**Hand-steered toy quadcopter**

**Who it is for**
- Children and families who want to launch a small drone from the palm and steer it indoors by hand.
- The brand sells online. Every unit travels by parcel, and a dead unit comes back at our cost.

**What it must do**
- Hold its height by itself and move away from a bare hand held 0.2 m beside or below it.
- Also obey our existing 2.4 GHz wrist controller at 30 m.
- Fly for 6 minutes on a 3.7 V rechargeable supply, using about 12 W in hover.
- Fly into a wall or table leg without a blade touching it.

**Limits**
- Fit our mailer tray: 190 x 190 x 45 mm, fully assembled.
- No more than 80 g ready to fly.
- The battery comes out to charge on our USB lead, which has a keyed two-pole BT2.0 connector.

**Safety and abuse**
- Sold under EN 71-1 and EN IEC 62115.
- Survive a drop from 850 mm onto a hard floor with the battery in.
- One on/off control on top. It must cut rotor power even if the software hangs.
- If a rotor is held still, power to the rotors stops within half a second.

**Returns and repair**
- The customer can change a propeller with one small cross-head screwdriver.
- Our service desk can change a motor without cutting or glueing anything.

**Volume and cost**
- 200,000 a year.
- Ex-works cost of about €10, for a shelf price near €35.
- Processes and suppliers are open.

# The design

**What 80 g and 6 minutes ask for**

At the mass limit each rotor holds up 20 g. I expect to land lower: the overall estimate is 67 g, so I size hover at 17 g a rotor. Adding up the pieces comes nearer 75 g, so I check the flight time at that too.

At 12 W, 6 minutes takes 1.2 Wh. I count on 80% of a cell. At 400 mAh that gives 3.7 × 0.4 × 0.8 / 12 = 0.099 h, or 5.9 minutes, with nothing left for climbing. At 500 mAh it gives 7.4 minutes. I take a 500 mAh pouch cell, 25 x 33 x 8 mm and 13 g.

**Four guarded rotors inside the tray**

For a given lift, ideal hover power falls as rotor diameter rises, so the rotors should fill the tray. I set them 85 mm apart. With guard rings 84.8 mm across, the aircraft measures 170 mm each way, which leaves 10 mm a side in the tray. The propellers sweep 69 mm.

Clip-on guards would pack smaller, but the brief wants the aircraft shipped assembled, and each clip could come off in a drop. The rings, spokes, deck and gear pods are therefore one polypropylene (PP) moulding. Each ring has three hollow spokes 5 mm wide. A fourth would cover about 4% more of the rotor disc.

The blade tips lie 8 mm inside the rings' outer edge, so a wall or table leg meets the ring first.

The rings rise to 36 mm above the floor. At 32 mm the blades' leading edges would run 2 to 3 mm above them, and a finger laid across a ring could touch them. At 36 mm, with the shaft's 0.15 mm of float taken up, the edges stay 1.0 mm below the rings, and the hubs 0.35 mm.

**Why the propellers are geared**

The cost aim rules out brushless motors, since each needs a three-phase controller. Brushed coreless motors, 7 x 16 mm, need one transistor each for speed.

A motor that runs free at 46,000 rpm on 3.7 V gives about 3.7 / 4,817 = 0.77 mN m per ampere. Hover takes 1.6 mN m at 9,500 rpm. Driven directly, that is 2.1 A through 0.83 ohm, or 3.6 W of heat in each can. Four cans would waste more than the whole 12 W.

An 11-tooth pinion on a 30-tooth gear cuts the current to about 0.8 A and the heat to 0.5 W. The price is a gear, a pinion, a shaft, a clip and two bushes per rotor.

A motor held at 3.0 A puts up to 3.0 × 0.77 × 30 / 11 = 6.3 mN m on the gear, a tooth force of 6.3 / 4.5 = 1.4 N. Over 1.5 mm of shared face, module 0.3 and a form factor of about 0.3, that is 10 MPa. Acetal yields near 60 MPa, damp nylon near 40. The pinion is nylon, so unlike plastics run together. Full power takes 2.4 mN m against a continuous 2.0, so it is for short climbs only.

An open gear pod would take in hair and dust. The frame closes each one with a lid 0.7 mm thick, 0.3 mm above the pinion and 0.35 mm clear of the propeller's stem. The lid is flush with the pod's rim, so the blades keep their room, and the drive enters from below, so the lid needs no piece of its own.

**The motor tube is also the leg**

The motor stands 6.2 mm inboard of the propeller axis. Its tube runs on down to a silicone foot, so no separate legs are needed. I could mould the tube into the frame, but then the drive could not be built and run on the bench, or lifted out whole for repair. Instead each drive has its own PP holder, fixed by three screws.

The propeller shaft is 1.5 mm stainless steel in two bronze bushes. A collar above and an E-clip below keep it in. Three dogs on the gear drive the propeller hub, so its screw only holds it down.

**Seeing a hand**

Four infrared lamps look out through the ends of the webs between the rings, and one looks down. One receiver in the belly serves all five. A further receiver on each side would see better, but adds four more parts and their wiring, so cost decides.

The receiver must not see the lamps directly. Each side lamp sits in a black silicone sleeve closed behind it, and the floor lamp in a black nylon post. The posts also pass knocks to the board, past the solder joints. The lowest point of the belly is the receiver's lens, 9.3 mm above the floor.

A barometer under open-cell foam holds the height. The aerial is a 31 mm wire, a quarter wave at 2.4 GHz.

**Keeping the cell in when it drops**

The cell brings 0.013 × 9.81 × 0.85 = 0.11 J. Stopped over about 2.2 mm, that averages 50 N on the door. Only 0.25 mm of this is clearance; the rest is give in feet, arms and door, which has to be measured. A snap door would open more easily, but a battery compartment in a toy needs a tool and a screw that cannot get lost.

The door is a flush tray. A tongue 18.4 mm wide hooks over a ledge at one end, and a captive M1.6 screw holds the other. About 25 N reaches each end, which bends the tongue at about 9 MPa. The screw turns at every charge, so it runs in a brass insert. Four screws beside the bay carry this load into the frame.

**Current, leads and the off button**

Four starting rotors draw 4 × 2.7 = 10.8 A, or 4 × 3.0 = 12.0 A if every limit sits at the top of its spread. The cell allows 25 × 0.5 = 12.5 A, only 4% more, so a start has to be tried on the bench. Its BT2.0 plug allows 15 A in bursts. The board's half of that plug hangs on a 60 mm lead, so the pair lifts out and is parted in the fingers.

At full power a stalled motor would draw 4.4 A. A comparator holds it to 2.7 A, or 3.0 A at the top of its spread, and the controller stops all motors within 0.2 s. A warm winding of 0.83 × 1.23 = 1.02 ohm takes at most 3.0² × 1.02 × 0.2 = 1.8 J in that time.

A trip fixed at 2.7 A may spread from 2.1 to 3.0 A, and below about 3.0 / 4.4 = 68% throttle a held rotor might not reach it. At 3.0 V, with copper 60 K warmer and so 23% higher in resistance, a held motor draws only 3.0 / (0.83 × 1.23) = 2.9 A even at full power. So the controller sets the trip at 2.7 A × throttle × cell voltage / 4.2, and flies no rotor below half throttle. A turning rotor stays below it: at full power on 3.7 V it takes 1.35 A, and the trip is 2.4 A, or 1.8 A at the bottom of its spread. Half throttle on 3.0 V is much closer. There the motor turns at about 15,500 rpm and takes 1.35 × (15.5 / 32)² = 0.32 A or more, since friction hardly falls with speed, and the trip may fall to 0.96 - 0.6 = 0.36 A. A false trip would drop the aircraft, so the comparator's spread must be narrowed before release.

The button toggles a hardware latch that opens all four motor feeds, whatever the controller is doing. It floats 0.4 mm under its collar, so tolerances cannot keep it pressed.

Motor leads rise through a duct beside each can and run inside the hollow arm. Lamp leads run inside the webs.

**Moulding 200,000 sets**

At this volume the plastic pieces are injection moulded. PP serves for the frame, shell, door, holders and propellers because it is light and bends before it breaks. The cover and button are ABS for gloss.

Most walls are 0.8 to 1.2 mm. The frame, shell, door and holder need openings that would normally call for slides. I let core and cavity shut on each other along the pull, on faces leaning 3 degrees, or reach through a notch. That keeps these four tools simple, which the cost aim asks for. The bay screws' holes run up into the rings, so their core pins are 11.7 mm long and only 1.1 mm thick. The first mouldings must show that these pins stay straight. The propeller shaft is cold headed, because turning 800,000 a year would waste wire and time.

**Bought parts, assembly and service**

Motors, bushes, clips, cell, connectors, lamps, receiver and switch are bought. All 28 tapping screws have a 1.4 mm thread.

The cover goes on the frame, and four screws clamp board, frame and cover together. Lamps, drives, lower shell, propellers, cell and door follow.

A propeller comes off with one screw. To change a motor, the desk removes the propeller, cell and lower shell, unplugs the motor and takes out three screws. With the clip off, gear and shaft lift out, and then the motor.

**Check against the brief**

- **Size:** met, 170 x 170 x 38.4 mm with the button at its highest.
- **Parcel:** to be tested by dropping and shaking it packed.
- **Mass:** to be weighed. The estimate is 67 g, or 75 g by the sum of the pieces, less than a tenth under the limit. The upper 4 mm of the rings, each with two 0.8 mm walls 248 mm round, take 4 × 1.43 = 5.7 g of that, and the lids on the gear pods 0.3 g.
- **Lift and height hold:** to be tested. I expect 26 g a rotor at full power, but a cautious estimate gives only 13.6 g, which would not hover. Thrust must be measured before moulds are ordered; if it is that low, the blades and gear ratio must change.
- **Flight time, 3.7 V and 12 W:** to be tested with the thrust. I calculate 7.4 minutes at 17 g a rotor. By the sum of the pieces it is 75 / 4 = 18.8 g, and ideal hover power grows as lift to the power 1.5: 12 × (18.8 / 17)^1.5 = 14.0 W, which is 2 W above the brief, and 6.3 minutes. Either the mouldings lose 7 g, or you must tell me whether 14 W will do.
- **Hand at 0.2 m:** to be tested. One downward receiver for side echoes is the weak point, as they arrive at about 90 degrees to its axis. If it misses them, each side needs its own receiver, which the model lacks.
- **Controller at 30 m:** to be tested.
- **Wall and table leg:** met, by 8 mm.
- **Drop and EN 71-1:** to be tested. A springy stop can peak well above the 50 N average.
- **EN IEC 62115:** the door needs a tool and keeps its screw; the rest is to be tested.
- **Off control:** met, by the latch.
- **Held rotor:** to be tested. The hardest case is half throttle on 3.0 V. There the trip is 2.7 × 0.5 × 3.0 / 4.2 = 0.96 A, or 1.3 A with 0.3 A of spread, and a held warm motor draws 2.9 × 0.5 = 1.5 A. So it should reach the trip, and the motors stop within 0.2 s. Tests must show that it does at every setting, that the rotors still start, and that no turning rotor trips it, even while it speeds up.
- **USB lead:** the cell has a BT2.0 plug; I still have to ask whether your lead has the matching half and polarity.
- **Propeller and motor changes:** met.
- **Volume:** moulding and heading suit it, but cavities and cycle times have to be worked out.
- **Cost:** not costed; quotes for parts and tools have yet to be set against the €10. Brushed motors, one receiver and moulds without slides for the four pieces named serve it.

Three more weaknesses can hurt a child. The rings are open above and below, so in a palm launch a finger can reach the blades between the spokes. The test house must say whether EN 71-1 allows that, or a grille must be added. A soft finger laid across a ring can sag, and the blades' leading edges lie only about 1 mm down. A soft finger probe has to show whether the rings must rise further; each millimetre adds 1.4 g to the aircraft, and the thrust test must carry the full mass. The lid on each gear pod also closes the top of the motor's cooling slots, so the can's temperature must be measured with the lid on.

Two others stay open. Either hand of propeller fits any gear, so one hand is red and the other black, and a spare must match the colour of the one it replaces, unless the dogs are made to differ. Every charge needs a screwdriver, and you haven't yet said whether customers will take that.

I won't release the model that follows until the test house has ruled on the open rings, the comparator's spread has been narrowed, and the finger probe, the thrust, the can's temperature and the held rotor have been tested.

design.py (build123d, millimetres) builds the pieces and their assembly, and ends with product, the parts list, where each made piece names the folder of its shop programs. Its other words: bodies: what moves as one, the first standing still; joins: how the copies of a body hold; joints: a tree, each at 0 in the pose drawn; flexible: thin and springy; stops: copies that meet at the end of a range; couples: gears, screws, belts and cables; followers: pushed along until they touch; cables: drawn only; order: each copy with the way it comes from, and how far; show: about six seconds of the product at work; yearly: how many are made in a year; spec: the ratings, loads, sizes and flows of such a product; turn: leaves its place by turning; drives: what moves each axis; balances: it walks, flies, swims or balances. Part 1 of 2:

FILE: design.py
"""Hand-sensor toy quadcopter: four geared rotors in closed guard rings. The nose points to -y."""
import math

from build123d import *


# ---- Mouldings and screws
WALL = 1.0
THIN = 0.8  # rings, spokes, deck, lower shell and ribs
DRAFT = 1.5
FINE_DRAFT = 0.75  # deep walls and bores
SHUT_OFF = 3  # where steel shuts on steel
ROOT = 0.3  # radius of hidden inside corners
GAP = 0.15  # between mouldings that nest
SCREW = 1.4  # one size of tapping screw for all but the door
SHORT_SCREW, LONG_SCREW = 5, 8
PILOT, SCREW_HOLE, BOSS = 1.1, 1.6, 3.4
PILOT_DEPTH = 4.1

# ---- Heights above the floor
TUBE_BOTTOM = 3
BAY_BOTTOM = 11.8
POD_BOTTOM = 19
SEAM = 22.5  # underside of the frame
SPOKE_TOP = 27.8
POD_TOP = 29.5
DECK = 30.2
RING_SHOULDER = 34.2  # where the ring's walls turn in to its crown
HUB_TOP = 35.5
RING_TOP = 36  # above the whole propeller, for a finger laid across the ring
COVER_TOP = 38

# ---- Frame
PITCH = 85  # between neighbouring rotors
ARM = PITCH / math.sqrt(2)
RING_IN, RING_OUT = 36.5, 42.4
CROWN_IN, CROWN_OUT = 38.3, 41.1  # the flat between the ring's two bevels
RING_MID = (RING_IN + RING_OUT) / 2
DIMPLE_R, DIMPLE, PIP = 39.7, 2.2, 1.4  # gate dimple on each ring
WEB_END = 57.5
SPOKE_W, SPOKE_BEVEL, SPOKE_ANGLE = 5, 1, 120
CHANNEL_ROUND = 0.9  # keeps the wall even under the spokes' bevels
POD_R, TUBE_R = 7.2, 4.9
POD_BEVEL, POD_LAND = 1.2, 0.5
EAR_R, EAR_W, EAR_T = 9.2, 3.8, 1.6  # two of the motor holder's screws, under the outer spokes
ARM_SCREW = (17.5, 1)  # its third, under the arm, set aside so that the leads pass
POD_ROOF, STEM_GAP = 28.8, 0.35  # underside of the pod's lid, and the lid's gap round the propeller's stem
LUG_W, LUG_R, LUG_GAP = 1.2, 2.6, 0.15  # two lugs under each lid shut the motor in
HATCH, HATCH_CORNER = 23, 5  # opening in the deck under the cover
WEB_SCREW_R = 38
BAY_SCREW, BAY_EAR_W = (19.6, 9.4), 4.2  # four screws beside the battery bay carry it
EYE_Z = (SEAM + DECK) / 2

# ---- Star cover and button: each star is (radius about the rotors, radius of its points)
PLINTH_STAR, PLINTH_H = (42.6, 1.1), 1.2
FOOT_STAR, COVER_SLOPE, COVER_ROUND = (44.1, 1.7), 5, 0.9
ROOM_STAR = (45, 1)
BUTTON_Y, BUTTON_D, BUTTON_PLAY, DISH = 9.5, 9.9, 0.2, 1.0
COLLAR_Z, BUTTON_FLANGE, PLUNGER = 35, 11.6, 2.2
BUTTON_FLOAT = 0.4  # the button rests on the switch, this far under the collar, so that no tolerance keeps it pressed
FLANGE_Z = COLLAR_Z - BUTTON_FLOAT

# ---- Gearing and propeller shaft
MODULE, PINION_TEETH, GEAR_TEETH, SHIFT, BACKLASH = 0.3, 11, 30, 0.35, 0.06
RATIO = GEAR_TEETH / PINION_TEETH
MESH_PLAY, GEAR_ADDENDUM, DEDENDUM = 0.05, 1.1, 1.35  # the mesh runs with its centres 0.1 off either way
CENTRES = MODULE * (PINION_TEETH + GEAR_TEETH) / 2 + MESH_PLAY
GEAR_Z, GEAR_W, PINION_W, TOOTH_LEAD = 24.1, 2, 3.9, 0.4  # the pinion's teeth are chamfered where the gear slides in
SPIGOT_D, SPIGOT_TOP = 3.2, 33.2  # the gear's stem, inside the propeller
DOG_W, DOG_H = 1.0, 1.5  # three dogs drive the propeller
SHAFT_D, SHAFT_COLLAR, SHAFT_COLLAR_H, SHAFT_GRIP, SHAFT_TAIL = 1.5, 2.4, 0.6, 4.2, 0.8  # the gear is pressed down to the collar
GEAR_BORE_L = 4.6
CLIP_GROOVE, CLIP_D, CLIP_T, CLIP_MOUTH, CLIP_PLAY = 1.2, 3.2, 0.3, 1.0, 0.05  # DIN 6799, size 1.2
BUSH_D, BUSH_L, BUSH_PLAY, BUSH_PROUD, END_FLOAT = 3, 2, 0.04, 0.3, 0.15  # the float is at each end
GRIP, PINION_GRIP = 0.08, 0.05  # interference of knurled shafts in their wheels, and of bushes that collar and clip shut in
MOTOR_GRIP = 0.2  # on three ribs of the slotted tube
SEAT_SHIFT = 0.09  # toward the gear: the rib on the bearing boss can't give, so the slotted wall takes the whole grip

# ---- Motor: coreless 7 x 16 with a 1 mm shaft
MOTOR_D, MOTOR_L, MOTOR_SHAFT, MOTOR_E, MOTOR_NOSE = 7, 16, 1.0, 5, 2.5
KNURL_L, KNURL_TEETH = 4, 10
MOTOR_Z = 23.5  # its front face
PINION_Z = MOTOR_Z + MOTOR_E - PINION_W  # pressed on until the flat ram meets the shaft's end; that leaves 0.6 over the motor's nose for its gate's stub

# ---- Motor holder and foot
TUBE_ROUND, SEAT_L, RIB_ARC = 1.6, 2.2, 12
BEARING_R, BEARING_BOTTOM = 2.3, 16.4
BEARING_TOP = GEAR_Z - SHAFT_COLLAR_H - END_FLOAT - BUSH_PROUD
SHAFT_Z = BEARING_BOTTOM - BUSH_PROUD - END_FLOAT  # the thrust face of the shaft's clip
VENT_W, VENT_Z, VENT_ANGLE = 1.0, 10.2, 145
DUCT_END, DUCT_W, DUCT_Z, DUCT_CORNER, DUCT_ROUND = 13.9, 4.2, 15.3, 1.1, 0.9
LEAD_SLOT, LEAD_SLOT_Z = 1.6, 4.8
PEG_H, PEG_ANGLES = 1.3, (85, 180, 275)
FOOT_D = 5.4
FOOT_STEM, FOOT_BARB, FOOT_BARB_H, FOOT_LAND, FOOT_CORE = 3, 4.4, 1.2, 0.6, 1.3

# ---- Propeller
HEAD_D, HEAD_H, STEM_D, STEM_Z, RECESS_D, SEAT_Z = 5.4, 2.3, 4.9, 26.3, 3.0, 34.2
# Blade sections: radius, leading edge (across, height), trailing edge (across, height), camber, thickness
BLADE = [(1.0, (1.9, 34.6), (-0.9, 34.0), 0.1, 1.0),
         (8.2, (2.0, 34.5), (-8.2, 29.8), 0.6, 0.95),
         (32.4, (2.0, 33.8), (-4.0, 32.0), 0.45, 0.8),
         (33.7, (1.5, 33.8), (-3.8, 32.1), 0.4, 0.8),
         (34.3, (0.4, 33.6), (-3.2, 32.4), 0.2, 0.75)]
BLADE_EDGE, CREST = 0.5, 0.4  # thickness at the edges; the crest's place along the chord

# ---- Infrared heads: 3 mm lamps in black sleeves
LED_D, LED_FLANGE, LED_FLANGE_H, LED_L, LEG, LEG_PITCH, LEG_L = 3, 3.8, 1, 5.2, 0.5, 2.54, 3
SLEEVE_D, SLEEVE_NECK, SLEEVE_L, SLEEVE_LIP, SLEEVE_GROOVE = 5.6, 4.6, 4.6, 0.7, 1.05
SADDLE_TOP, SADDLE_W = 24.9, 4.8

# ---- Floor sensors: each stands on a black post under the board, and a tower of the lower shell guides it
TOWER_END, TOWER_W, TOWER_BOTTOM, TOWER_LEAD = 24.8, 8, 13.8, 0.4
RECEIVER, LENS_R, LEG_PLANE, LEG_BEND = (6.35, 5.4, 2.45), 2.5, 1.4, 1.2  # Vishay Minimold, face down, with its legs bent up at one end
RECEIVER_X, RECEIVER_Z = -16, 11.8  # its row of legs, and its face
POST_X, POST_L, POST_W, POST_PEG = -19.4, 5.8, 6.2, 0.8  # the receiver's post
EMITTER_X, EMITTER_Z, EMITTER_POST_D, EMITTER_POST_Z = 19.4, 18.2, 5.9, 13.6  # the floor emitter's flange and its post
LEG_HOLE, LEG_PROUD = 0.9, 0.6

# ---- Battery bay, door and cell
BAY_W, BAY_L, BAY_CORNER, BAY_WALL = 30, 45.6, 6.6, 1.2
BAY_LEAD, BAY_LEAD_H = 0.45, 1  # chamfer round the bay's mouth
CELL_W, CELL_L, CELL_T, CELL_TAPE, CELL_Y = 25, 33, 8, 3, -15.7  # CELL_Y: its front end, where its leads leave
CELL_Z, CELL_PLAY, CELL_GUIDE_Y = SEAM - CELL_T, 0.25, 10  # it lies against the plate, between stops and guides
CELL_LEAD_X, LEAD_LANES = (7.3, 8.7), (9.5, 10.9)  # where its leads leave, and where each pair runs back under it
CELL_PLUG_Y, LEAD_WINDOW = 19.5, (6.5, 4)  # plug and socket lie loose on their leads behind the cell; the socket comes through the window
PAD, PAD_T, PAD_CORNER, PAD_Y = (10, 18), 2, 1, 1
DOOR_T, DOOR_LIP, DOOR_LIP_TOP, DOOR_TAPER, DOOR_RAMP = 1.2, 1.15, 17.5, 4, 7  # a tray, flush in the bay's mouth
DOOR_RIB_X, DOOR_RIB_Y, DOOR_SLOT, DOOR_SLOT_Y = 7.3, -4, (9, 1.6), 12.5
DOOR_SWING, DOOR_SLIDE = 15, 2  # it swings open about its tongue, and then draws out
DOOR_SCREW, DOOR_BOSS, DOOR_COLLAR = (0, -18.7), 5.4, 1.6
DOOR_THREAD, DOOR_PITCH, DOOR_SCREW_L, DOOR_NECK, DOOR_NECK_L = 1.6, 0.35, 8, 1.15, 5.5  # captive, as EN IEC 62115 asks
INSERT_D, INSERT_L, INSERT_Z = 2.6, 3, DOOR_LIP_TOP + WALL  # opened at every charge, so a brass insert, behind a shoulder
LEDGE_W, LEDGE_Y, TONGUE_L, TONGUE_PLAY = 19, 19.5, 2, 0.3

# ---- Flight board
BOARD_Z, BOARD_T = 27, 0.8
BOARD_TOP = BOARD_Z + BOARD_T
BOARD_DIAMOND, BOARD_TIP, BOARD_TAB, BOARD_LUG = 26, 28.5, 9, (7.7, -22)
BOARD_SCREWS = [(14.5, 0), (0, 19), (-13.3, -1.3), (0, -13.5)]
MOTOR_MOUTH, EYE_MOUTH = 17.8, 27.9
SUPPLY_X, SUPPLY_Y, SUPPLY_HOLE = (3.7, 5.9), -19.6, 1.2  # the battery lead's minus and plus
LIGHTS = [(x, y) for y in (-5.4, 5.4) for x in (-18, 18)]
LIGHT_HOLE = 2
BAROMETER, FOAM_D, FOAM_T, FOAM_GRIP = (8.3, -3), 5.5, 5, 0.4  # the foam is drawn free: the barometer presses into it, and its well squeezes it
SWITCH_W, SWITCH_H, SWITCH_BODY_H, SWITCH_BUTTON, SWITCH_SPAN, SWITCH_PY, SWITCH_TRAVEL = 6, 4.3, 3.5, 3.5, 9, 4.5, 0.25
# Connectors: socket (width, depth, height), plug (width, length, height), how deep the plug goes in, pitch
MOTOR_CONNECTOR = (4.2, 4.5, 1.4), (3.2, 3.5, 1.25), 1.1, 1.2  # Molex Pico-EZmate
EYE_CONNECTOR = (4.0, 4.25, 2.9), (3.0, 4.4, 1.9), 3.0, 1.0  # JST SH
CELL_CONNECTOR = (6.0, 6.0, 3.6), (4.8, 8.4, 2.6), 4.8, 2.0  # BT2.0: its sizes are estimates
LEAD_D, MOTOR_LEAD_D, CELL_LEAD_D, AERIAL_L = 0.6, 0.7, 1.2, 31  # 30, 28 and 22 AWG
AERIAL = (-4, 17.5)

# ---- Rotors: name, direction from the rotor to the hub, sense seen from above, angle of the first blade
ROTORS = [("near", 45, 1, 0), ("right", 135, -1, 69), ("far", 225, 1, 45), ("left", 315, -1, 0)]
STATIONS = [Rot(Z=inboard) * Pos(-ARM, 0) for _, inboard, _, _ in ROTORS]  # +x points to the hub
SIDES = [Rot(Z=angle) for angle in (0, 90, 180, 270)]
EARS = [(EAR_R * math.cos(math.radians(a)), EAR_R * math.sin(math.radians(a))) for a in (SPOKE_ANGLE, -SPOKE_ANGLE)]
HOLDER_SCREWS = [*EARS, ARM_SCREW]
BAY_SCREWS = [(sx * BAY_SCREW[0], sy * BAY_SCREW[1]) for sx in (1, -1) for sy in (1, -1)]
SHELL_SCREWS = [(WEB_SCREW_R, 0), (0, WEB_SCREW_R), (-WEB_SCREW_R, 0), (0, -WEB_SCREW_R)]
POST_PEGS = [(POST_X, side * (POST_W - POST_PEG) / 2) for side in (1, -1)]
ON_FLOOR = (Align.CENTER, Align.CENTER, Align.MIN)
HANGING = (Align.CENTER, Align.CENTER, Align.MAX)


def up(z):
    return Plane.XY.offset(z)


def down(z):
    return Plane((0, 0, z), x_dir=(1, 0, 0), z_dir=(0, 0, -1))


def lean(height, draft=DRAFT):
    """How far a drafted wall leans over that height."""
    return height * math.tan(math.radians(draft))


def strip(x0, x1, width):
    """A rectangle along x."""
    with BuildSketch() as sketch:
        with Locations(((x0 + x1) / 2, 0)):
            Rectangle(x1 - x0, width)
    return sketch.sketch


def egg(inset=0.0):
    """The pod's plan: a circle round the gear and one round the motor, joined by tangents."""
    big, small = POD_R - inset, TUBE_R - inset
    c = (big - small) / CENTRES
    s = math.sqrt(1 - c * c)
    with BuildSketch() as sketch:
        with BuildLine():
            a = ThreePointArc((big * c, big * s), (-big, 0), (big * c, -big * s))
            b = ThreePointArc((CENTRES + small * c, -small * s), (CENTRES + small, 0), (CENTRES + small * c, small * s))
            Line(a @ 1, b @ 0)
            Line(b @ 1, a @ 0)
        make_face()
    return sketch.sketch


def star(radius, point):
    """Four hollow sides, each an arc about a rotor, with rounded points between them."""
    half = PITCH / 2
    reach = half - math.sqrt((radius + point) ** 2 - half ** 2)
    touch = Vector(reach, 0) + Vector(half - reach, half).normalized() * point
    waist = Vector(1, 1).normalized() * (ARM - radius)
    with BuildSketch() as sketch:
        with BuildLine():
            for angle in (0, 90, 180, 270):
                for arc in ([(touch.X, -touch.Y), (reach + point, 0), touch], [touch, waist, (touch.Y, touch.X)]):
                    ThreePointArc(*[Vector(p).rotate(Axis.Z, angle) for p in arc])
        make_face()
    return sketch.sketch


def ring_section(wall=0.0):
    """A guard ring's section, or with a wall that of the channel in its underside."""
    slope, mitre = lean(RING_SHOULDER - SEAM), 0.4 * wall
    with BuildSketch(Plane.XZ) as sketch:
        Polygon((RING_IN + wall, SEAM), (RING_OUT - wall, SEAM), (RING_OUT - wall - slope, RING_SHOULDER - mitre), (CROWN_OUT - mitre, RING_TOP - wall),
                (CROWN_IN + mitre, RING_TOP - wall), (RING_IN + wall + slope, RING_SHOULDER - mitre), align=None)
    return sketch.sketch


def spoke_section(start):
    half, top = SPOKE_W / 2, SPOKE_W / 2 - lean(SPOKE_TOP - SEAM)
    with BuildSketch(Plane.YZ.offset(start)) as sketch:
        Polygon((-half, SEAM), (half, SEAM), (top, SPOKE_TOP - SPOKE_BEVEL), (top - SPOKE_BEVEL, SPOKE_TOP),
                (SPOKE_BEVEL - top, SPOKE_TOP), (-top, SPOKE_TOP - SPOKE_BEVEL), align=None)
    return sketch.sketch


def webs(wall=0.0):
    """The deck and its four webs between the rings, or with a wall the room under them."""
    with BuildPart() as part:
        with BuildSketch(up(SEAM)):
            Rectangle(2 * (WEB_END - wall), 2 * (WEB_END - wall))
        extrude(amount=DECK - wall - SEAM, taper=DRAFT)
        with Locations(*STATIONS):
            Cylinder(RING_MID, RING_TOP, align=ON_FLOOR, mode=Mode.SUBTRACT)
    return part.part


def guard_skin():
    """One ring with its three spokes and its gear pod, as the steel from above forms it."""
    with BuildPart() as spoke:
        extrude(spoke_section(POD_R / 2), amount=RING_MID - POD_R / 2, dir=(1, 0, 0))
    with BuildPart() as guard:
        extrude(up(SEAM) * egg(), amount=POD_TOP - SEAM, taper=DRAFT)
        top = guard.faces().sort_by(Axis.Z)[-1]
        chamfer(top.edges(), WALL - POD_LAND, POD_BEVEL, reference=top)
        with PolarLocations(0, 3):
            add(spoke.part)
        with Locations((0, 0, POD_TOP)):  # the propeller's stem passes the lid
            Hole(STEM_D / 2 + STEM_GAP, 2 * THIN)
        revolve(ring_section(), Axis.Z)
        with BuildSketch(up(RING_TOP)):
            with Locations((DIMPLE_R, 0)):
                Circle(DIMPLE / 2)
                Circle(PIP / 2, mode=Mode.SUBTRACT)
        extrude(amount=-0.25, mode=Mode.SUBTRACT)
    return guard.part


def core(sketch, height, draft=DRAFT, radius=ROOT):
    """A drafted core with rounded edges at its end."""
    with BuildPart() as part:
        extrude(sketch, amount=height, taper=draft)
        fillet(part.edges().group_by(Axis((0, 0, 0), sketch.face().normal_at()))[-1], radius)
    return part.part


def guard_rooms():
    """What the core takes out of a guard: ring channel, spoke channels, gear room and three pilot holes."""
    channel, height = SPOKE_W - 2 * THIN, SPOKE_TOP - THIN - SEAM
    with BuildPart() as spoke:  # an outer spoke's channel, round the boss for the holder's screw
        add(core(up(SEAM) * strip(POD_R / 2, RING_IN - GAP, channel), height, radius=CHANNEL_ROUND))
        with Locations((EAR_R, 0, SEAM)):
            Cone(EAR_W / 2, EAR_W / 2 + lean(height), height, align=ON_FLOOR, mode=Mode.SUBTRACT)
            Cylinder(PILOT / 2, PILOT_DEPTH, align=ON_FLOOR)
    with BuildPart() as arm:  # the way for the motor's leads, past the boss for the third screw
        add(core(up(SEAM) * strip(CENTRES + TUBE_R, RING_MID, channel), height, radius=CHANNEL_ROUND))
        with Locations((*ARM_SCREW, SEAM)):
            Cone(SCREW, SCREW + lean(height), height, align=ON_FLOOR, mode=Mode.SUBTRACT)
            Cylinder(PILOT / 2, PILOT_DEPTH, align=ON_FLOOR)
    with BuildPart() as rooms:
        extrude(up(SEAM) * egg(WALL), amount=POD_ROOF - SEAM, taper=DRAFT)
        for angle in (60, -60):
            extrude(down(POD_ROOF) * Pos(CENTRES, 0) * Rot(Z=angle) * strip(LUG_R, TUBE_R, LUG_W), amount=POD_ROOF - MOTOR_Z - LUG_GAP, taper=DRAFT, mode=Mode.SUBTRACT)
        revolve(ring_section(THIN), Axis.Z)
        add(arm.part)
        with PolarLocations(0, 2, SPOKE_ANGLE, 2 * SPOKE_ANGLE):
            add(spoke.part)
    return rooms.part


def frame_skin():
    with BuildPart() as skin:
        add(webs())
        with Locations(*STATIONS):
            add(guard_skin())
    return skin.part


def eye_slot():
    """The arch in a web's end wall that a sleeve slides up into. The mould shuts along its legs, so they lean"""
    r, slant = SLEEVE_NECK / 2, math.radians(SHUT_OFF)
    half, spring = r * math.cos(slant), EYE_Z + r * math.sin(slant)
    foot = half + lean(spring - SEAM, SHUT_OFF)
    with BuildSketch(Plane.YZ.offset(WEB_END - 2 * WALL)) as sketch:
        with BuildLine():
            Polyline((-half, spring), (-foot, SEAM), (foot, SEAM), (half, spring))
            ThreePointArc((half, spring), (0, EYE_Z + r), (-half, spring))
        make_face()
    return sketch.sketch


def make_frame():
    roof, plate = DECK - THIN, SEAM + THIN
    boss_ends = [(x, y, plate) for x, y in (*SHELL_SCREWS, *BAY_SCREWS)]
    with BuildPart() as half_way:  # all that lies under the middle of the wall of deck and rings
        add(webs(THIN / 2))
        with Locations(*STATIONS):
            add(Solid.revolve(ring_section(THIN / 2).face(), 360, Axis.Z))
    with BuildPart() as shell_bosses:
        with Locations(*boss_ends):
            Cone(BOSS / 2 - lean(RING_TOP - plate, FINE_DRAFT), BOSS / 2, RING_TOP - plate, align=ON_FLOOR)
        add(half_way.part, mode=Mode.INTERSECT)
    with BuildPart() as frame:
        add(frame_skin())
        add(webs(THIN), mode=Mode.SUBTRACT)
        with Locations(*STATIONS):
            add(guard_rooms(), mode=Mode.SUBTRACT)
        for side in SIDES:
            extrude(side * eye_slot(), amount=3 * WALL, dir=(side * Pos(1, 0)).position, mode=Mode.SUBTRACT)
        # Hatch for the switch and the tall parts of the board
        with BuildSketch(up(roof)):
            RectangleRounded(HATCH, HATCH, HATCH_CORNER)
            with Locations((0, BUTTON_Y)):
                Circle(BUTTON_D / 2 + 1.5)
        extrude(amount=THIN, mode=Mode.SUBTRACT)
        # Posts for the board, and one that backs it over the receiver
        with BuildSketch(down(roof)):
            with Locations(*[(x, -y) for x, y in BOARD_SCREWS]):
                Circle(BOSS / 2)
            with Locations((POST_X, 0)):
                Circle(THIN)
        extrude(amount=roof - BOARD_TOP, taper=DRAFT)
        with Locations(*[(x, y, DECK) for x, y in BOARD_SCREWS]):
            Hole(SCREW_HOLE / 2, DECK - BOARD_TOP)
        # Bosses for the lower shell, each with a pilot hole up to the deck or, where it stands in a ring, up to the crown
        add(shell_bosses.part)
        for screws, end in ((SHELL_SCREWS, roof), (BAY_SCREWS, RING_TOP - WALL)):
            with Locations(*[(x, y, plate) for x, y in screws]):
                Cylinder(PILOT / 2, end - plate, align=ON_FLOOR, mode=Mode.SUBTRACT)
    return frame.part


def cover_skin():
    with BuildPart() as skin:
        extrude(up(DECK) * star(*PLINTH_STAR), amount=PLINTH_H)
        fillet(skin.edges().group_by(Axis.Z)[-1], 0.5)
        extrude(up(DECK + PLINTH_H) * star(*FOOT_STAR), amount=COVER_TOP - DECK - PLINTH_H, taper=COVER_SLOPE)
        fillet(skin.edges().group_by(Axis.Z)[-1], COVER_ROUND)
    return skin.part


def make_top_cover():
    ceiling, bore, well = COVER_TOP - WALL, BUTTON_D / 2 + BUTTON_PLAY, (FOAM_D - FOAM_GRIP) / 2
    with BuildPart() as cover:
        add(cover_skin())
        add(core(up(DECK) * star(*ROOM_STAR), ceiling - DECK, COVER_SLOPE), mode=Mode.SUBTRACT)
        # Collar that guides the button
        with BuildSketch(down(ceiling)):
            with Locations((0, -BUTTON_Y)):
                Circle(bore + WALL)
        extrude(amount=ceiling - COLLAR_Z, taper=DRAFT)
        with Locations((0, BUTTON_Y, COVER_TOP)):
            Hole(bore, COVER_TOP - COLLAR_Z)
        # Screw bosses
        with BuildSketch(down(ceiling)):
            with Locations(*[(x, -y) for x, y in BOARD_SCREWS]):
                Circle(BOSS / 2)
        extrude(amount=ceiling - DECK, taper=DRAFT)
        with Locations(*[(x, y, DECK) for x, y in BOARD_SCREWS]):
            Cylinder(PILOT / 2, ceiling - DECK, align=ON_FLOOR, mode=Mode.SUBTRACT)
        # Well that grips the barometer's foam, and the rib that holds it down
        with Locations((*BAROMETER, DECK)):
            Cone(well + 0.9, well + 0.9 + lean(ceiling - DECK, FINE_DRAFT), ceiling - DECK, align=ON_FLOOR)
            Cone(well, well - lean(ceiling - DECK, FINE_DRAFT), ceiling - DECK, align=ON_FLOOR, mode=Mode.SUBTRACT)
            Cone(well + 0.25, well - 0.05, 0.4, align=ON_FLOOR, mode=Mode.SUBTRACT)
        with BuildSketch(down(ceiling)):
            with Locations((BAROMETER[0], -BAROMETER[1])):
                Rectangle(FOAM_D + WALL / 2, WALL)
        extrude(amount=ceiling - BOARD_TOP - FOAM_T, taper=FINE_DRAFT)
    return cover.part


def make_button():
    """z = 0 is the face of the flange that the cover's collar keeps in."""
    r, top, tip = BUTTON_D / 2, COVER_TOP - FLANGE_Z, BOARD_TOP + SWITCH_H - FLANGE_Z
    with BuildPart() as button:
        with BuildSketch(Plane.XZ) as section:
            with BuildLine():
                Polyline((0, top - DISH), (0, tip), (PLUNGER / 2 - 0.1, tip), (PLUNGER / 2, top - DISH - WALL), (r - WALL - 0.1, top - WALL - 0.3),
                         (r - WALL, -WALL), (BUTTON_FLANGE / 2, -WALL), (BUTTON_FLANGE / 2, 0), (r, 0), (r - 0.03, top), (r - 0.3, top))
                TangentArc((0, top - DISH), (r - 0.3, top), tangent=(1, 0))
            make_face()
            fillet(section.vertices().filter_by(lambda corner: 0 < corner.Y < top - WALL), ROOT)
        revolve(axis=Axis.Z)
    return button.part


def holder_skin():
    """The motor holder below the seam, before the core opens it from above."""
    tube, way_up = TUBE_R - 0.1, CLIP_D / 2 + 0.2
    with BuildSketch(down(SEAM)) as duct:
        add(strip(CENTRES + MOTOR_D / 4, DUCT_END, DUCT_W))
        fillet(duct.vertices(), DUCT_CORNER)
    with BuildPart() as skin:
        with Locations((CENTRES, 0, TUBE_BOTTOM)):
            Cone(tube - lean(POD_BOTTOM - TUBE_BOTTOM, FINE_DRAFT), tube, POD_BOTTOM - TUBE_BOTTOM, align=ON_FLOOR)
        fillet(skin.edges().group_by(Axis.Z)[0], TUBE_ROUND)
        extrude(down(SEAM) * egg(), amount=SEAM - POD_BOTTOM, taper=FINE_DRAFT)
        with Locations((0, 0, BEARING_BOTTOM)):
            Cone(BEARING_R - 0.1, BEARING_R, POD_BOTTOM - BEARING_BOTTOM, align=ON_FLOOR)
        add(core(duct.sketch, SEAM - DUCT_Z, FINE_DRAFT, DUCT_ROUND))
        for angle in (SPOKE_ANGLE, -SPOKE_ANGLE):
            with BuildSketch(down(SEAM)):
                add(Rot(Z=angle) * strip(POD_R - WALL, EAR_R, EAR_W))
                with PolarLocations(EAR_R, 1, angle):
                    Circle(EAR_W / 2)
            extrude(amount=EAR_T, taper=FINE_DRAFT)
        extrude(down(SEAM) * strip(DUCT_END - 1.5 * THIN, ARM_SCREW[0] + BOSS, SPOKE_W), amount=EAR_T, taper=FINE_DRAFT)
        # Seat of the lower bush, with its lead-in, its way up along the tube and room for the shaft's clip
        with Locations((0, 0, TUBE_BOTTOM)):
            Cone(way_up + 0.12, way_up, BEARING_BOTTOM - TUBE_BOTTOM, align=ON_FLOOR, mode=Mode.SUBTRACT)
        with Locations((0, 0, BEARING_BOTTOM)):
            Cylinder((BUSH_D - GRIP) / 2, BUSH_L - BUSH_PROUD, align=ON_FLOOR, mode=Mode.SUBTRACT)
            Cone(BUSH_D / 2 + 0.1, (BUSH_D - GRIP) / 2, 0.3, align=ON_FLOOR, mode=Mode.SUBTRACT)
    return skin.part


def wall_slot(width, bottom, top):
    """A slot with a round end, down the wall of the motor tube on its +x side. Below top it lies open and the mould shuts along it,
    so there its sides lean, and so does the back of the blade that forms it"""
    r, slant = width / 2, math.radians(SHUT_OFF)
    half, spring = r * math.cos(slant), bottom + r - r * math.sin(slant)
    knee, fine = half + lean(top - spring, SHUT_OFF), lean(SEAM - top, FINE_DRAFT)
    toe = TUBE_R - 0.05 - lean(POD_BOTTOM - bottom, FINE_DRAFT)
    back = toe + lean(top - bottom, SHUT_OFF)
    with BuildPart() as slot:
        with BuildSketch(Plane.YZ):
            with BuildLine():
                Polyline((-half, spring), (-knee, top), (-knee - fine, SEAM), (knee + fine, SEAM), (knee, top), (half, spring))
                ThreePointArc((half, spring), (0, bottom), (-half, spring))
            make_face()
        extrude(amount=TUBE_R + WALL)
        with BuildSketch(Plane.XZ):
            Polygon((toe, bottom), (TUBE_R + WALL, bottom), (TUBE_R + WALL, SEAM), (back + fine, SEAM), (back, top), align=None)
        extrude(amount=TUBE_R, both=True, mode=Mode.SUBTRACT)
    return slot.part


def tube_slots():
    """Two cooling slots up to the pod, and the slot for the leads up to the duct."""
    with BuildPart() as slots:
        with Locations((CENTRES, 0)):
            with PolarLocations(0, 2, VENT_ANGLE, 4 * (180 - VENT_ANGLE)):
                add(wall_slot(VENT_W, VENT_Z, POD_BOTTOM))
            add(wall_slot(LEAD_SLOT, LEAD_SLOT_Z, DUCT_Z))
    return slots.part


def make_motor_holder():
    """On the propeller's axis; +x points to the hub."""
    floor, ledge, seat = POD_BOTTOM + WALL, MOTOR_Z - MOTOR_L, (MOTOR_D - MOTOR_GRIP) / 2
    mouth = MOTOR_D / 2 + lean(SEAM - ledge - SEAT_L, 0.55)
    with BuildPart() as relief:  # the drafted wall between two ribs
        with BuildSketch(Plane.XZ.rotated((0, 0, RIB_ARC / 2))):
            Polygon((seat - 0.3, ledge + SEAT_L), (MOTOR_D / 2, ledge + SEAT_L), (mouth, SEAM), (seat - 0.3, SEAM), align=None)
        revolve(axis=Axis.Z, revolution_arc=120 - RIB_ARC)
    with BuildPart() as holder:
        add(holder_skin())
        # Cup under the gear, with the bearing boss and three pegs that pilot it in the frame's pod
        add(core(down(SEAM) * egg(WALL), SEAM - floor, FINE_DRAFT), mode=Mode.SUBTRACT)
        with Locations((CENTRES, 0, floor)):
            Cone(TUBE_R - 0.25, TUBE_R - 0.35, SEAM - floor, align=ON_FLOOR)
        with Locations((0, 0, floor)):
            Cone(BEARING_R, BEARING_R - 0.1, BEARING_TOP - floor, align=ON_FLOOR)
        for angle in PEG_ANGLES:
            extrude(up(floor) * Rot(Z=angle) * strip(POD_R - 2.2 * WALL, POD_R - WALL / 2, 1.2 * WALL), amount=SEAM - floor, taper=DRAFT)
            extrude(up(SEAM) * Rot(Z=angle) * strip(POD_R - 2.1 * WALL, POD_R - WALL - 0.05, WALL), amount=PEG_H, taper=8)
        # The foot's hole and room for the leads
        with BuildSketch(Plane.XZ.shift_origin((CENTRES, 0, 0))):
            Polygon((0, TUBE_BOTTOM), (FOOT_STEM / 2, TUBE_BOTTOM), (FOOT_STEM / 2, TUBE_BOTTOM + WALL), (seat - 0.5, TUBE_BOTTOM + WALL), (seat - 0.4, ledge),
                    (0, ledge), align=None)
        revolve(axis=Axis((CENTRES, 0, 0), (0, 0, 1)), mode=Mode.SUBTRACT)
        # Motor seat: a ledge, a straight grip and a lead-in, set off so that the can stands on the gears' centres once it is pressed in
        with BuildSketch(Plane.XZ.shift_origin((CENTRES - SEAT_SHIFT, 0, 0))):
            Polygon((0, ledge), (seat, ledge), (seat, SEAM - 0.8), (seat + 0.35, SEAM), (0, SEAM), align=None)
        revolve(axis=Axis((CENTRES - SEAT_SHIFT, 0, 0), (0, 0, 1)), mode=Mode.SUBTRACT)
        # Reliefs that leave three ribs to hold the can upright, two cooling slots, and the slot and duct for the leads
        with Locations((CENTRES, 0)):
            with PolarLocations(0, 3, 60):
                add(relief.part, mode=Mode.SUBTRACT)
        add(tube_slots(), mode=Mode.SUBTRACT)
        add(core(down(SEAM) * strip(CENTRES, DUCT_END - THIN, DUCT_W - 2 * THIN), SEAM - DUCT_Z - THIN, FINE_DRAFT), mode=Mode.SUBTRACT)
        # Strip that closes the arm's channel
        extrude(up(SEAM) * strip(ARM_SCREW[0] + BOSS / 2, RING_IN + THIN - GAP, SPOKE_W - 2 * THIN - GAP), amount=THIN, taper=DRAFT)
        # Seat of the upper bush, the shaft's way and the screw holes
        with Locations((0, 0, BEARING_TOP)):
            Cylinder((BUSH_D - GRIP) / 2, BUSH_L - BUSH_PROUD, align=HANGING, mode=Mode.SUBTRACT)
            Cone((BUSH_D - GRIP) / 2, BUSH_D / 2 + 0.1, 0.3, align=HANGING, mode=Mode.SUBTRACT)
            Cone(SHAFT_D / 2 + 0.3, SHAFT_D / 2 + 0.45, BEARING_TOP - BEARING_BOTTOM, align=HANGING, mode=Mode.SUBTRACT)
        with Locations(*[(x, y, SEAM) for x, y in HOLDER_SCREWS]):
            Hole(SCREW_HOLE / 2, EAR_T)
    return holder.part


def make_foot():
    with BuildPart() as foot:
        with BuildSketch(Plane.XZ) as section:
            stem, lip = FOOT_STEM / 2 + 0.05, TUBE_BOTTOM + WALL
            Polygon((0, 0), (FOOT_D / 2, 0), (FOOT_D / 2, TUBE_BOTTOM), (stem, TUBE_BOTTOM), (stem, lip), (FOOT_BARB / 2, lip), (FOOT_BARB / 2, lip + FOOT_LAND),
                    (stem - 0.2, lip + FOOT_BARB_H), (0, lip + FOOT_BARB_H), align=None)
            fillet(section.vertices().group_by(Axis.Y)[0].sort_by(Axis.X)[-1], 0.6)
        revolve(axis=Axis.Z)
        with Locations((0, 0, lip + FOOT_BARB_H)):  # lets the barb give as it goes in
            Hole(FOOT_CORE / 2, FOOT_LAND)
    return foot.part


def teeth(count, shift, addendum=1.0):
    """Involute teeth of 20 degrees; the first points along +x."""
    pitch = MODULE * count / 2
    base, tip, root = pitch * math.cos(math.radians(20)), pitch + MODULE * (addendum + shift), pitch - MODULE * (DEDENDUM - shift)
    thickness = MODULE * (math.pi / 2 + 2 * shift * math.tan(math.radians(20))) - BACKLASH / 2

    def flank(r, middle, side):
        involute = lambda radius: math.tan(math.acos(min(base / radius, 1))) - math.acos(min(base / radius, 1))
        angle = middle + side * (thickness / (2 * pitch) + involute(pitch) - involute(r))
        return r * math.cos(angle), r * math.sin(angle)

    radii, step = [max(base, root) + (tip - max(base, root)) * k / 4 for k in range(5)], 2 * math.pi / count
    with BuildSketch() as sketch:
        with BuildLine():
            for middle in (k * step for k in range(count)):
                for side in (-1, 1):
                    Spline(*[flank(r, middle, side) for r in radii])
                    if root < base:
                        Line(flank(root, middle, side), flank(base, middle, side))
                RadiusArc(flank(tip, middle, -1), flank(tip, middle, 1), -tip)
                RadiusArc(flank(root, middle, 1), flank(root, middle + step, -1), -root)
        make_face()
    return sketch.sketch


def make_pinion():
    bore, tip = (MOTOR_SHAFT - PINION_GRIP) / 2, MODULE * (PINION_TEETH / 2 + 1 + SHIFT)
    with BuildPart() as pinion:
        extrude(teeth(PINION_TEETH, SHIFT), amount=PINION_W)
        Cone(tip - TOOTH_LEAD + PINION_W, tip - TOOTH_LEAD, PINION_W, align=ON_FLOOR, mode=Mode.INTERSECT)
        Cylinder(bore, PINION_W, align=ON_FLOOR, mode=Mode.SUBTRACT)
        Cone(bore + 0.15, bore, 0.3, align=ON_FLOOR, mode=Mode.SUBTRACT)
    return pinion.part


def make_gear():
    top, bore = SPIGOT_TOP - GEAR_Z, (SHAFT_D - GRIP) / 2
    with BuildPart() as gear:
        extrude(teeth(GEAR_TEETH, -SHIFT, GEAR_ADDENDUM), amount=GEAR_W)
        with Locations((0, 0, GEAR_W)):
            Cone(SPIGOT_D / 2, SPIGOT_D / 2 - lean(top - GEAR_W, FINE_DRAFT), top - GEAR_W, align=ON_FLOOR)
        chamfer(gear.edges().group_by(Axis.Z)[-1], 0.2)
        fillet(gear.edges().filter_by(GeomType.CIRCLE).filter_by(lambda edge: abs(edge.radius - SPIGOT_D / 2) < 0.01), STEM_Z - GEAR_Z - GEAR_W)
        for angle in (60, 180, 300):
            extrude(up(GEAR_W) * Rot(Z=angle) * strip(SPIGOT_D / 4, STEM_D / 2 - 0.1, DOG_W), amount=DOG_H, taper=DRAFT)
        Cylinder(bore, GEAR_BORE_L, align=ON_FLOOR, mode=Mode.SUBTRACT)
        Cone(bore + 0.15, bore, 0.3, align=ON_FLOOR, mode=Mode.SUBTRACT)
        Cylinder(PILOT / 2, top, align=ON_FLOOR, mode=Mode.SUBTRACT)
    return gear.part


def shaft_profile():
    """Radius and height, from the clip's thrust face. Only the plain end passes the bushes; the end above the collar is knurled, and drawn plain"""
    r, collar, seat, tail = SHAFT_D / 2, SHAFT_COLLAR / 2, GEAR_Z - SHAFT_Z, -CLIP_T - SHAFT_TAIL
    return [(0, tail), (r - 0.15, tail), (r, tail + 0.3), (r, seat - SHAFT_COLLAR_H), (collar, seat - SHAFT_COLLAR_H), (collar, seat), (r, seat),
            (r, seat + SHAFT_GRIP - 0.3), (r - 0.15, seat + SHAFT_GRIP), (0, seat + SHAFT_GRIP)]


def make_propeller_shaft():
    with BuildPart() as shaft:
        with BuildSketch(Plane.XZ):
            Polygon(*shaft_profile(), align=None)
            with Locations((CLIP_GROOVE / 2, CLIP_PLAY)):
                Rectangle(SHAFT_D, CLIP_T + CLIP_PLAY, align=(Align.MIN, Align.MAX), mode=Mode.SUBTRACT)
        revolve(axis=Axis.Z)
    return shaft.part


def blade_line(section, offset_edge=0.0, offset_middle=0.0):
    """Leading edge, middle and trailing edge of a blade section's camber line, raised by the offsets; z = 0 is the stem's end."""
    radius, (y0, z0), (y1, z1), camber, _ = section
    slope = math.hypot(y0 - y1, z0 - z1) / (y0 - y1)
    points = (y0, z0 + offset_edge), (y0 + CREST * (y1 - y0), z0 + CREST * (z1 - z0) + (camber + offset_middle) * slope), (y1, z1 + offset_edge)
    return [(y, z - STEM_Z) for y, z in points]


def blade_section(section):
    upper, lower = [blade_line(section, side * BLADE_EDGE / 2, side * section[-1] / 2) for side in (1, -1)]
    with BuildSketch(Plane.YZ.offset(section[0])) as sketch:
        with BuildLine():
            Spline(*upper)
            Line(upper[-1], lower[-1])
            Spline(*lower[::-1])
            Line(lower[0], upper[0])
        make_face()
    return sketch.sketch


def make_propeller_a():
    """Turns anticlockwise, seen from above."""
    top, neck, socket = HUB_TOP - STEM_Z, HUB_TOP - HEAD_H - STEM_Z, SPIGOT_TOP - STEM_Z
    with BuildPart() as blade:
        loft([blade_section(section) for section in BLADE], ruled=True)
    with BuildPart() as propeller:
        Cone(STEM_D / 2 - lean(neck, FINE_DRAFT) + 0.05, STEM_D / 2 + 0.05, neck, align=ON_FLOOR)
        with Locations((0, 0, neck)):
            Cylinder(HEAD_D / 2, HEAD_H, align=ON_FLOOR)
        fillet(propeller.edges().group_by(Axis.Z)[-1], 0.25)
        with PolarLocations(0, 3):
            add(blade.part)
        with Locations((0, 0, top)):
            CounterBoreHole(SCREW_HOLE / 2, RECESS_D / 2, HUB_TOP - SEAT_Z)
        # Socket for the gear's stem, and notches for its dogs
        Cone(SPIGOT_D / 2 + 0.03, SPIGOT_D / 2 + 0.03 - lean(socket, FINE_DRAFT), socket, align=ON_FLOOR, mode=Mode.SUBTRACT)
        for angle in (60, 180, 300):
            extrude(Rot(Z=angle) * strip(SPIGOT_D / 4, STEM_D, DOG_W + 0.1), amount=DOG_H, taper=DRAFT, mode=Mode.SUBTRACT)
    return propeller.part


def make_propeller_b():
    """Turns clockwise."""
    with BuildPart() as propeller:
        add(mirror(make_propeller_a(), about=Plane.XZ, mode=Mode.PRIVATE))
    return propeller.part


def make_sleeve():
    """Light shield and grommet of a side emitter, closed behind the lamp; z = 0 is the front of the lamp's flange, which snaps in from the mouth."""
    bore, r, neck = LED_D / 2 - 0.1, SLEEVE_D / 2, SLEEVE_NECK / 2 + 0.1
    lip, back, end = SLEEVE_L - SLEEVE_LIP, SLEEVE_L - SLEEVE_LIP - SLEEVE_GROOVE, -LED_FLANGE_H - THIN
    with BuildPart() as sleeve:
        with BuildSketch(Plane.XZ):
            Polygon((bore, 0.3), (bore + 0.2, 0), (LED_FLANGE / 2, 0), (LED_FLANGE / 2, -LED_FLANGE_H), (0, -LED_FLANGE_H), (0, end), (r, end), (r, back),
                    (neck, back), (neck, lip), (r, lip), (r, SLEEVE_L - 0.2), (r - 0.2, SLEEVE_L), (bore + 0.2, SLEEVE_L), (bore, SLEEVE_L - 1.5), align=None)
        revolve(axis=Axis.Z)
        with BuildSketch(up(end)):  # the legs fill these holes
            with GridLocations(0, LEG_PITCH, 1, 2):
                Circle(LEG / 2 + 0.05)
        extrude(amount=THIN, mode=Mode.SUBTRACT)
    return sleeve.part


def make_emitter_post():
    """Stand-off and light shield of the floor emitter, shut in between the lamp's flange and the board; z = 0 bears on the board"""
    r, bore, front, seat = EMITTER_POST_D / 2, LED_FLANGE / 2 + 0.05, EMITTER_POST_Z - BOARD_Z, EMITTER_Z + LED_FLANGE_H - BOARD_Z
    nose, web = r - lean(-front, FINE_DRAFT), seat + WALL
    with BuildPart() as post:
        with BuildSketch(Plane.XZ):
            Polygon((0, seat), (bore, seat), (bore + lean(seat - front, FINE_DRAFT), front), (nose - 0.25, front), (nose, front + 0.5), (r, 0), (r - THIN, 0),
                    (r - THIN - lean(-web, FINE_DRAFT), web), (0, web), align=None)
        revolve(axis=Axis.Z)
        with BuildSketch(up(seat)):
            with GridLocations(0, LEG_PITCH, 1, 2):
                Circle(LEG_HOLE / 2)
        extrude(amount=WALL, mode=Mode.SUBTRACT)
    return post.part


def make_receiver_post():
    """Stand-off of the receiver, which takes knocks off its legs and shields its back; z = 0 bears on the board"""
    length = BOARD_Z - RECEIVER_Z - RECEIVER[2]
    with BuildPart() as post:
        with BuildSketch(down(0)):
            RectangleRounded(POST_L, POST_W, 0.6)
        extrude(amount=length, taper=FINE_DRAFT)
        chamfer(post.edges().group_by(Axis.Z)[0], 0.3)
        add(core(down(0) * strip(THIN - POST_L / 2, POST_L / 2 - THIN, POST_W - 2 * THIN - 0.1), length - THIN, FINE_DRAFT), mode=Mode.SUBTRACT)
        with Locations(*[(0, y) for _, y in POST_PEGS]):
            Cone(POST_PEG / 2 - 0.02, POST_PEG / 2 - 0.1, BOARD_T, align=ON_FLOOR)
    return post.part


def bay_outline(inset=0.0):
    with BuildSketch() as sketch:
        RectangleRounded(BAY_W - 2 * inset, BAY_L - 2 * inset, BAY_CORNER - inset)
    return sketch.sketch


def ledge_pillar():
    """Runs down the bay's rear wall and ends in the ledge for the door's tongue. The mould shuts on its front and sides, so they lean"""
    height = SEAM + THIN - BAY_BOTTOM
    slope = lean(height - DOOR_T, SHUT_OFF)
    with BuildPart() as pillar:
        extrude(down(SEAM + THIN) * Rot(Z=-90) * strip(LEDGE_Y - slope, BAY_L / 2 - WALL / 3, LEDGE_W + 2 * slope), amount=height, taper=SHUT_OFF)
    return pillar.part


def shell_skin():
    """The lower shell as the steel from below forms it: plate, battery bay and sensor towers."""
    depth = SEAM - BAY_BOTTOM
    slope = lean(depth, FINE_DRAFT)
    with BuildPart() as lead_in:  # centres the door
        loft([up(BAY_BOTTOM) * bay_outline(BAY_WALL - slope - BAY_LEAD), up(BAY_BOTTOM + BAY_LEAD_H) * bay_outline(BAY_WALL - slope + 0.05)], ruled=True)
        split(bisect_by=Plane.ZX.offset(LEDGE_Y), keep=Keep.BOTTOM)
    with BuildPart() as skin:
        with BuildSketch(up(SEAM)):
            Rectangle(2 * (WEB_END - THIN - GAP), 2 * (WEB_END - THIN - GAP))
            with Locations(*STATIONS):
                Circle(RING_IN + THIN + GAP, mode=Mode.SUBTRACT)
        extrude(amount=THIN)
        with BuildSketch(down(SEAM)):  # ears from the bay's wall to its four screws
            with GridLocations(0, 2 * BAY_SCREW[1], 1, 2):
                SlotCenterToCenter(2 * BAY_SCREW[0], BAY_EAR_W)
        extrude(amount=THIN, taper=DRAFT)
        extrude(down(SEAM) * bay_outline(), amount=depth, taper=FINE_DRAFT)
        with BuildSketch(down(SEAM)):
            RectangleRounded(2 * TOWER_END, TOWER_W, 0.6)
        extrude(amount=SEAM - TOWER_BOTTOM, taper=FINE_DRAFT)
        extrude(up(BAY_BOTTOM) * bay_outline(BAY_WALL - slope), amount=depth, taper=FINE_DRAFT, mode=Mode.SUBTRACT)
        add(lead_in.part, mode=Mode.SUBTRACT)
        # Four stops and four guides for the cell and the boss for the door's screw, on which the door's lip seats
        with BuildSketch(down(SEAM)):
            with Locations((0, -CELL_Y - CELL_L / 2)):
                with GridLocations(CELL_W - 0.4, CELL_L + WALL + 2 * CELL_PLAY, 2, 2):
                    Rectangle(3.7, WALL)
            with GridLocations(CELL_W + 2 * CELL_PLAY + 1.5, 2 * CELL_GUIDE_Y, 2, 2):
                Rectangle(1.5, WALL)
            with Locations((DOOR_SCREW[0], -DOOR_SCREW[1])):
                Circle(INSERT_D)
                Rectangle(2 * INSERT_D, BAY_L / 2 + DOOR_SCREW[1] - BAY_WALL / 2, align=(Align.CENTER, Align.MIN))
        extrude(amount=SEAM - DOOR_LIP_TOP, taper=FINE_DRAFT)
        with Locations((*DOOR_SCREW, DOOR_LIP_TOP)):  # funnel for the screw's tip
            Cone(DOOR_THREAD / 2 + 0.6, DOOR_THREAD / 2 + 0.1, WALL / 2, align=ON_FLOOR, mode=Mode.SUBTRACT)
        add(ledge_pillar())
    return skin.part


def make_lower_shell():
    top, floor, nose = SEAM + THIN, TOWER_BOTTOM + THIN, EMITTER_POST_D / 2 - lean(BOARD_Z - TOWER_BOTTOM, FINE_DRAFT)
    with BuildPart() as saddle:
        extrude(up(SEAM) * strip(WEB_END - THIN - 2 * GAP, WEB_END - 0.05, SADDLE_W), amount=THIN)
        extrude(up(top) * strip(WEB_END - WALL, WEB_END - 0.05, SADDLE_W), amount=SADDLE_TOP - top, taper=SHUT_OFF)
        with Locations((WEB_END, 0, EYE_Z)):
            Cylinder(SLEEVE_NECK / 2, 4 * WALL, rotation=(0, 90, 0), mode=Mode.SUBTRACT)
    with BuildPart() as tongue_room:
        extrude(down(top) * Rot(Z=-90) * strip(0, LEDGE_Y + TONGUE_L + TONGUE_PLAY, BAY_W), amount=top - BAY_BOTTOM - DOOR_T, taper=FINE_DRAFT)
        add(ledge_pillar(), mode=Mode.INTERSECT)
    with BuildPart() as shell:
        add(shell_skin())
        with PolarLocations(0, 4):  # saddles that close the arches under the sleeves
            add(saddle.part)
        # Towers: hollow from above, with a lead-in; the receiver's is open below, and the emitter's has a seat for its post
        for side, end in ((Rot(Z=0), floor), (Rot(Z=180), TOWER_BOTTOM)):
            extrude(down(top) * side * strip(BAY_W / 2, TOWER_END - THIN, TOWER_W - 2 * THIN), amount=top - end, taper=FINE_DRAFT, mode=Mode.SUBTRACT)
            extrude(down(top) * side * strip(BAY_W / 2 - TOWER_LEAD, TOWER_END - THIN + TOWER_LEAD, TOWER_W - 2 * (THIN - TOWER_LEAD)), amount=THIN, taper=35, mode=Mode.SUBTRACT)
        with Locations((EMITTER_X, 0, TOWER_BOTTOM)):
            Cone(nose + 0.1, nose + 0.25, THIN, align=ON_FLOOR, mode=Mode.SUBTRACT)
        # The core reaches down through the plate and leaves only the ledge of the pillar
        add(tongue_room.part, mode=Mode.SUBTRACT)
        # Window for the battery lead, light holes and screw holes
        with BuildSketch(up(SEAM)):
            with Locations((SUPPLY_X[0] - CELL_LEAD_D / 2 - GAP, SUPPLY_Y + 0.3)):
                RectangleRounded(*LEAD_WINDOW, 0.3, align=(Align.MIN, Align.CENTER))
            with Locations(*LIGHTS):
                Circle(LIGHT_HOLE / 2)
            with Locations(*SHELL_SCREWS):
                Circle(SCREW_HOLE / 2)
        extrude(amount=THIN, mode=Mode.SUBTRACT)
        with Locations(*[(x, y, top) for x, y in BAY_SCREWS]):
            Hole(SCREW_HOLE / 2, 2 * THIN)
        # The insert goes in from above, so that the screw draws it against a shoulder; and the stub of the gate
        with Locations((*DOOR_SCREW, top)):
            Cone((INSERT_D - GRIP) / 2, INSERT_D / 2 + 0.3, top - INSERT_Z - INSERT_L, align=HANGING, mode=Mode.SUBTRACT)
            Hole((INSERT_D - GRIP) / 2, top - INSERT_Z)
            Hole(DOOR_THREAD / 2 + 0.1, top - DOOR_LIP_TOP)
        with Locations((0, 0, top)):
            Cone(PIP / 2 + 0.2, PIP / 2, SADDLE_TOP - top, align=ON_FLOOR)
    return shell.part


def ledge_notch():
    """The door's notch round the ledge, through which the steel from below forms the tongue."""
    with BuildSketch() as sketch:
        with Locations((0, LEDGE_Y - GAP)):
            Rectangle(LEDGE_W + 2 * GAP, 2 * TONGUE_L, align=(Align.CENTER, Align.MIN))
    return sketch.sketch

def make_battery_door():
    """z = 0 is its outer face. A deep tapered lip centres and stiffens it, and it lies flush, with no edge to lift"""
    inset, top, rib = BAY_WALL - lean(SEAM - BAY_BOTTOM, FINE_DRAFT) + GAP, DOOR_LIP_TOP - BAY_BOTTOM, CELL_Z - CELL_PLAY - BAY_BOTTOM
    heel, toe, under = LEDGE_Y - GAP, LEDGE_Y + TONGUE_L, DOOR_T + 0.05
    with BuildPart() as room:
        add(core(down(top) * bay_outline(inset + DOOR_LIP - lean(top - DOOR_T, 0.5)), top - DOOR_T, 0.5))
        with BuildSketch(Plane.YZ):  # the lip runs out in a ramp, where it swings under the cell's end
            Polygon((heel - DOOR_RAMP, top), (heel, under + WALL), (BAY_L / 2, under + WALL), (BAY_L / 2, top), align=None)
        extrude(amount=BAY_W / 2, both=True)
        with Locations(DOOR_SCREW):
            Cone(DOOR_BOSS / 2, DOOR_BOSS / 2 - lean(top), top, align=ON_FLOOR, mode=Mode.SUBTRACT)
        extrude(Pos(0, heel - WALL / 2) * strip(-BAY_W / 2, BAY_W / 2, WALL), amount=under + WALL, mode=Mode.SUBTRACT)  # root of the tongue
        for x in (-DOOR_RIB_X, DOOR_RIB_X):  # ribs that take the cell's weight in a knock, and keep it off the leads
            extrude(Pos(x, 0) * Rot(Z=90) * strip(DOOR_RIB_Y, heel - WALL / 2, WALL), amount=rib, taper=DRAFT, mode=Mode.SUBTRACT)
    with BuildPart() as door:
        extrude(bay_outline(inset), amount=top, taper=DOOR_TAPER)
        add(room.part, mode=Mode.SUBTRACT)
        extrude(ledge_notch(), amount=top, mode=Mode.SUBTRACT)
        with BuildSketch(Plane.YZ):  # tongue, with a ramp that rides up on the ledge
            Polygon((heel, under), (toe - 0.6, under), (toe, under + 0.35), (toe, under + WALL), (heel, under + WALL), align=None)
        extrude(amount=LEDGE_W / 2 - 0.3, both=True)
        with BuildSketch():  # cooling slots
            with GridLocations(0, 2 * DOOR_SLOT_Y, 1, 2):
                SlotOverall(*DOOR_SLOT)
        extrude(amount=DOOR_T, mode=Mode.SUBTRACT)
        # Recess for the screw's head; the tapped collar in which its neck runs free, and which keeps it; and the well that its thread draws back into
        with Locations(DOOR_SCREW):
            Cylinder(DOOR_THREAD + 0.2, DOOR_T, align=ON_FLOOR, mode=Mode.SUBTRACT)
            Cylinder(DOOR_THREAD / 2, top, align=ON_FLOOR, mode=Mode.SUBTRACT)
        with Locations((*DOOR_SCREW, DOOR_T + DOOR_COLLAR)):
            Cone(DOOR_THREAD - 0.2, DOOR_THREAD - 0.1, top - DOOR_T - DOOR_COLLAR, align=ON_FLOOR, mode=Mode.SUBTRACT)
    return door.part


def board_outline():
    """A diamond with a tab at each corner and a lug for the battery lead beside the front one, as (x, y) points."""
    half, (lug_x, lug_y) = BOARD_TAB / 2, BOARD_LUG
    quarter = [(BOARD_DIAMOND - half, -half), (BOARD_TIP, -half), (BOARD_TIP, half), (BOARD_DIAMOND - half, half)]
    diamond = [(x * c - y * s, x * s + y * c) for c, s in ((1, 0), (0, 1), (-1, 0), (0, -1)) for x, y in quarter]
    return [*diamond[:-1], (half, lug_y + half - lug_x), BOARD_LUG, (lug_x, lug_x - BOARD_DIAMOND)]


def make_flight_board():
    with BuildPart() as board:
        with BuildSketch():
            Polygon(*board_outline(), align=None)
            with Locations(*BOARD_SCREWS):
                Circle(SCREW_HOLE / 2, mode=Mode.SUBTRACT)
            with Locations(*[(RECEIVER_X, k * LEG_PITCH) for k in (-1, 0, 1)], *[(EMITTER_X, k * LEG_PITCH / 2) for k in (-1, 1)], *POST_PEGS):
                Circle(LEG_HOLE / 2, mode=Mode.SUBTRACT)
            with Locations(*[(x, SUPPLY_Y) for x in SUPPLY_X]):
                Circle(SUPPLY_HOLE / 2, mode=Mode.SUBTRACT)
            with Locations(AERIAL):
                Circle(LEAD_D / 2, mode=Mode.SUBTRACT)
        extrude(amount=BOARD_T)
    return board.part


def make_barometer_foam():
    with BuildPart() as foam:
        Cylinder(FOAM_D / 2, FOAM_T, align=ON_FLOOR)
    return foam.part


def make_cell_pad():
    with BuildPart() as pad:
        with BuildSketch():
            RectangleRounded(*PAD, PAD_CORNER)
        extrude(amount=PAD_T)
    return pad.part


# ---- Bought parts
def make_motor_can():
    with BuildPart() as can:
        Cylinder(MOTOR_D / 2, MOTOR_L, align=HANGING)
        fillet(can.edges().group_by(Axis.Z)[-1], 0.4)
        Cylinder(MOTOR_NOSE / 2, 0.5, align=ON_FLOOR)
        with Locations((0, 0, -MOTOR_L)):
            Cylinder(MOTOR_D / 2 - 0.5, 0.8, mode=Mode.SUBTRACT)  # the brush cap lies inside the rim
        with PolarLocations(MOTOR_D * 0.3, 3, 90):
            Hole(0.35, 0.6)
        with Locations((0, 0, 0.5)):
            Hole(MOTOR_SHAFT / 2 + 0.03, MOTOR_L - 1.5)
    return can.part


def make_motor_shaft():
    with BuildPart() as shaft:
        with Locations((0, 0, MOTOR_E)):
            Cylinder(MOTOR_SHAFT / 2, MOTOR_E + MOTOR_L - 3, align=HANGING)
        chamfer(shaft.edges().group_by(Axis.Z)[-1], 0.1)
        with BuildSketch(up(MOTOR_E - KNURL_L)):  # straight knurl, which keys the pinion
            with PolarLocations(MOTOR_SHAFT / 2, KNURL_TEETH):
                Rectangle(0.12, 0.12, rotation=45)
        extrude(amount=KNURL_L, mode=Mode.SUBTRACT)
    return shaft.part


def make_bush():
    with BuildPart() as bush:
        Cylinder(BUSH_D / 2, BUSH_L, align=ON_FLOOR)
        chamfer(bush.edges().filter_by(GeomType.CIRCLE), 0.08)
        Hole((SHAFT_D + BUSH_PLAY) / 2)
    return bush.part


def make_clip():
    """Its mouth faces +x."""
    with BuildPart() as clip:
        with BuildSketch():
            Circle(CLIP_D / 2)
            Circle(CLIP_GROOVE / 2, mode=Mode.SUBTRACT)
            Polygon((0, -CLIP_MOUTH / 2), (CLIP_GROOVE / 2, -CLIP_MOUTH / 2), (CLIP_D / 2, -CLIP_MOUTH), (CLIP_D / 2, CLIP_MOUTH), (CLIP_GROOVE / 2, CLIP_MOUTH / 2),
                    (0, CLIP_MOUTH / 2), align=None, mode=Mode.SUBTRACT)
            with PolarLocations(CLIP_GROOVE / 2, 2, 110, 280):  # reliefs that leave three prongs
                Circle(CLIP_T + 0.1, mode=Mode.SUBTRACT)
        extrude(amount=-CLIP_T)
    return clip.part


def make_insert():
    with BuildPart() as insert:
        Cylinder(INSERT_D / 2, INSERT_L, align=HANGING)
        chamfer(insert.edges().group_by(Axis.Z)[0], 0.2)
        Hole(DOOR_THREAD / 2)
    return insert.part


def make_screw(length, thread=SCREW, pointed=True):
    """Pan head with a cross recess: a pointed tapping screw, or an ISO 7045 machine screw."""
    head, height, tip, taper = [thread * share for share in ((1.9, 0.83, 0.1, 0.8) if pointed else (2, 0.81, 0.38, 0.12))]
    with BuildPart() as screw:
        with BuildSketch(Plane.XZ):
            with BuildLine():
                Polyline((0.35 * head, height), (0, height), (0, -length), (tip, -length), (thread / 2, taper - length), (thread / 2, 0),
                         (head / 2, 0), (head / 2, height / 2))
                TangentArc((head / 2, height / 2), (0.35 * head, height), tangent=(0, 1))
            make_face()
        revolve(axis=Axis.Z)
        for plane in (Plane.XZ, Plane.YZ):
            with BuildSketch(plane):
                Polygon((-0.75, height), (-0.2, 0.3), (0.2, 0.3), (0.75, height), align=None)
            extrude(amount=0.15, both=True, mode=Mode.SUBTRACT)
    return screw.part
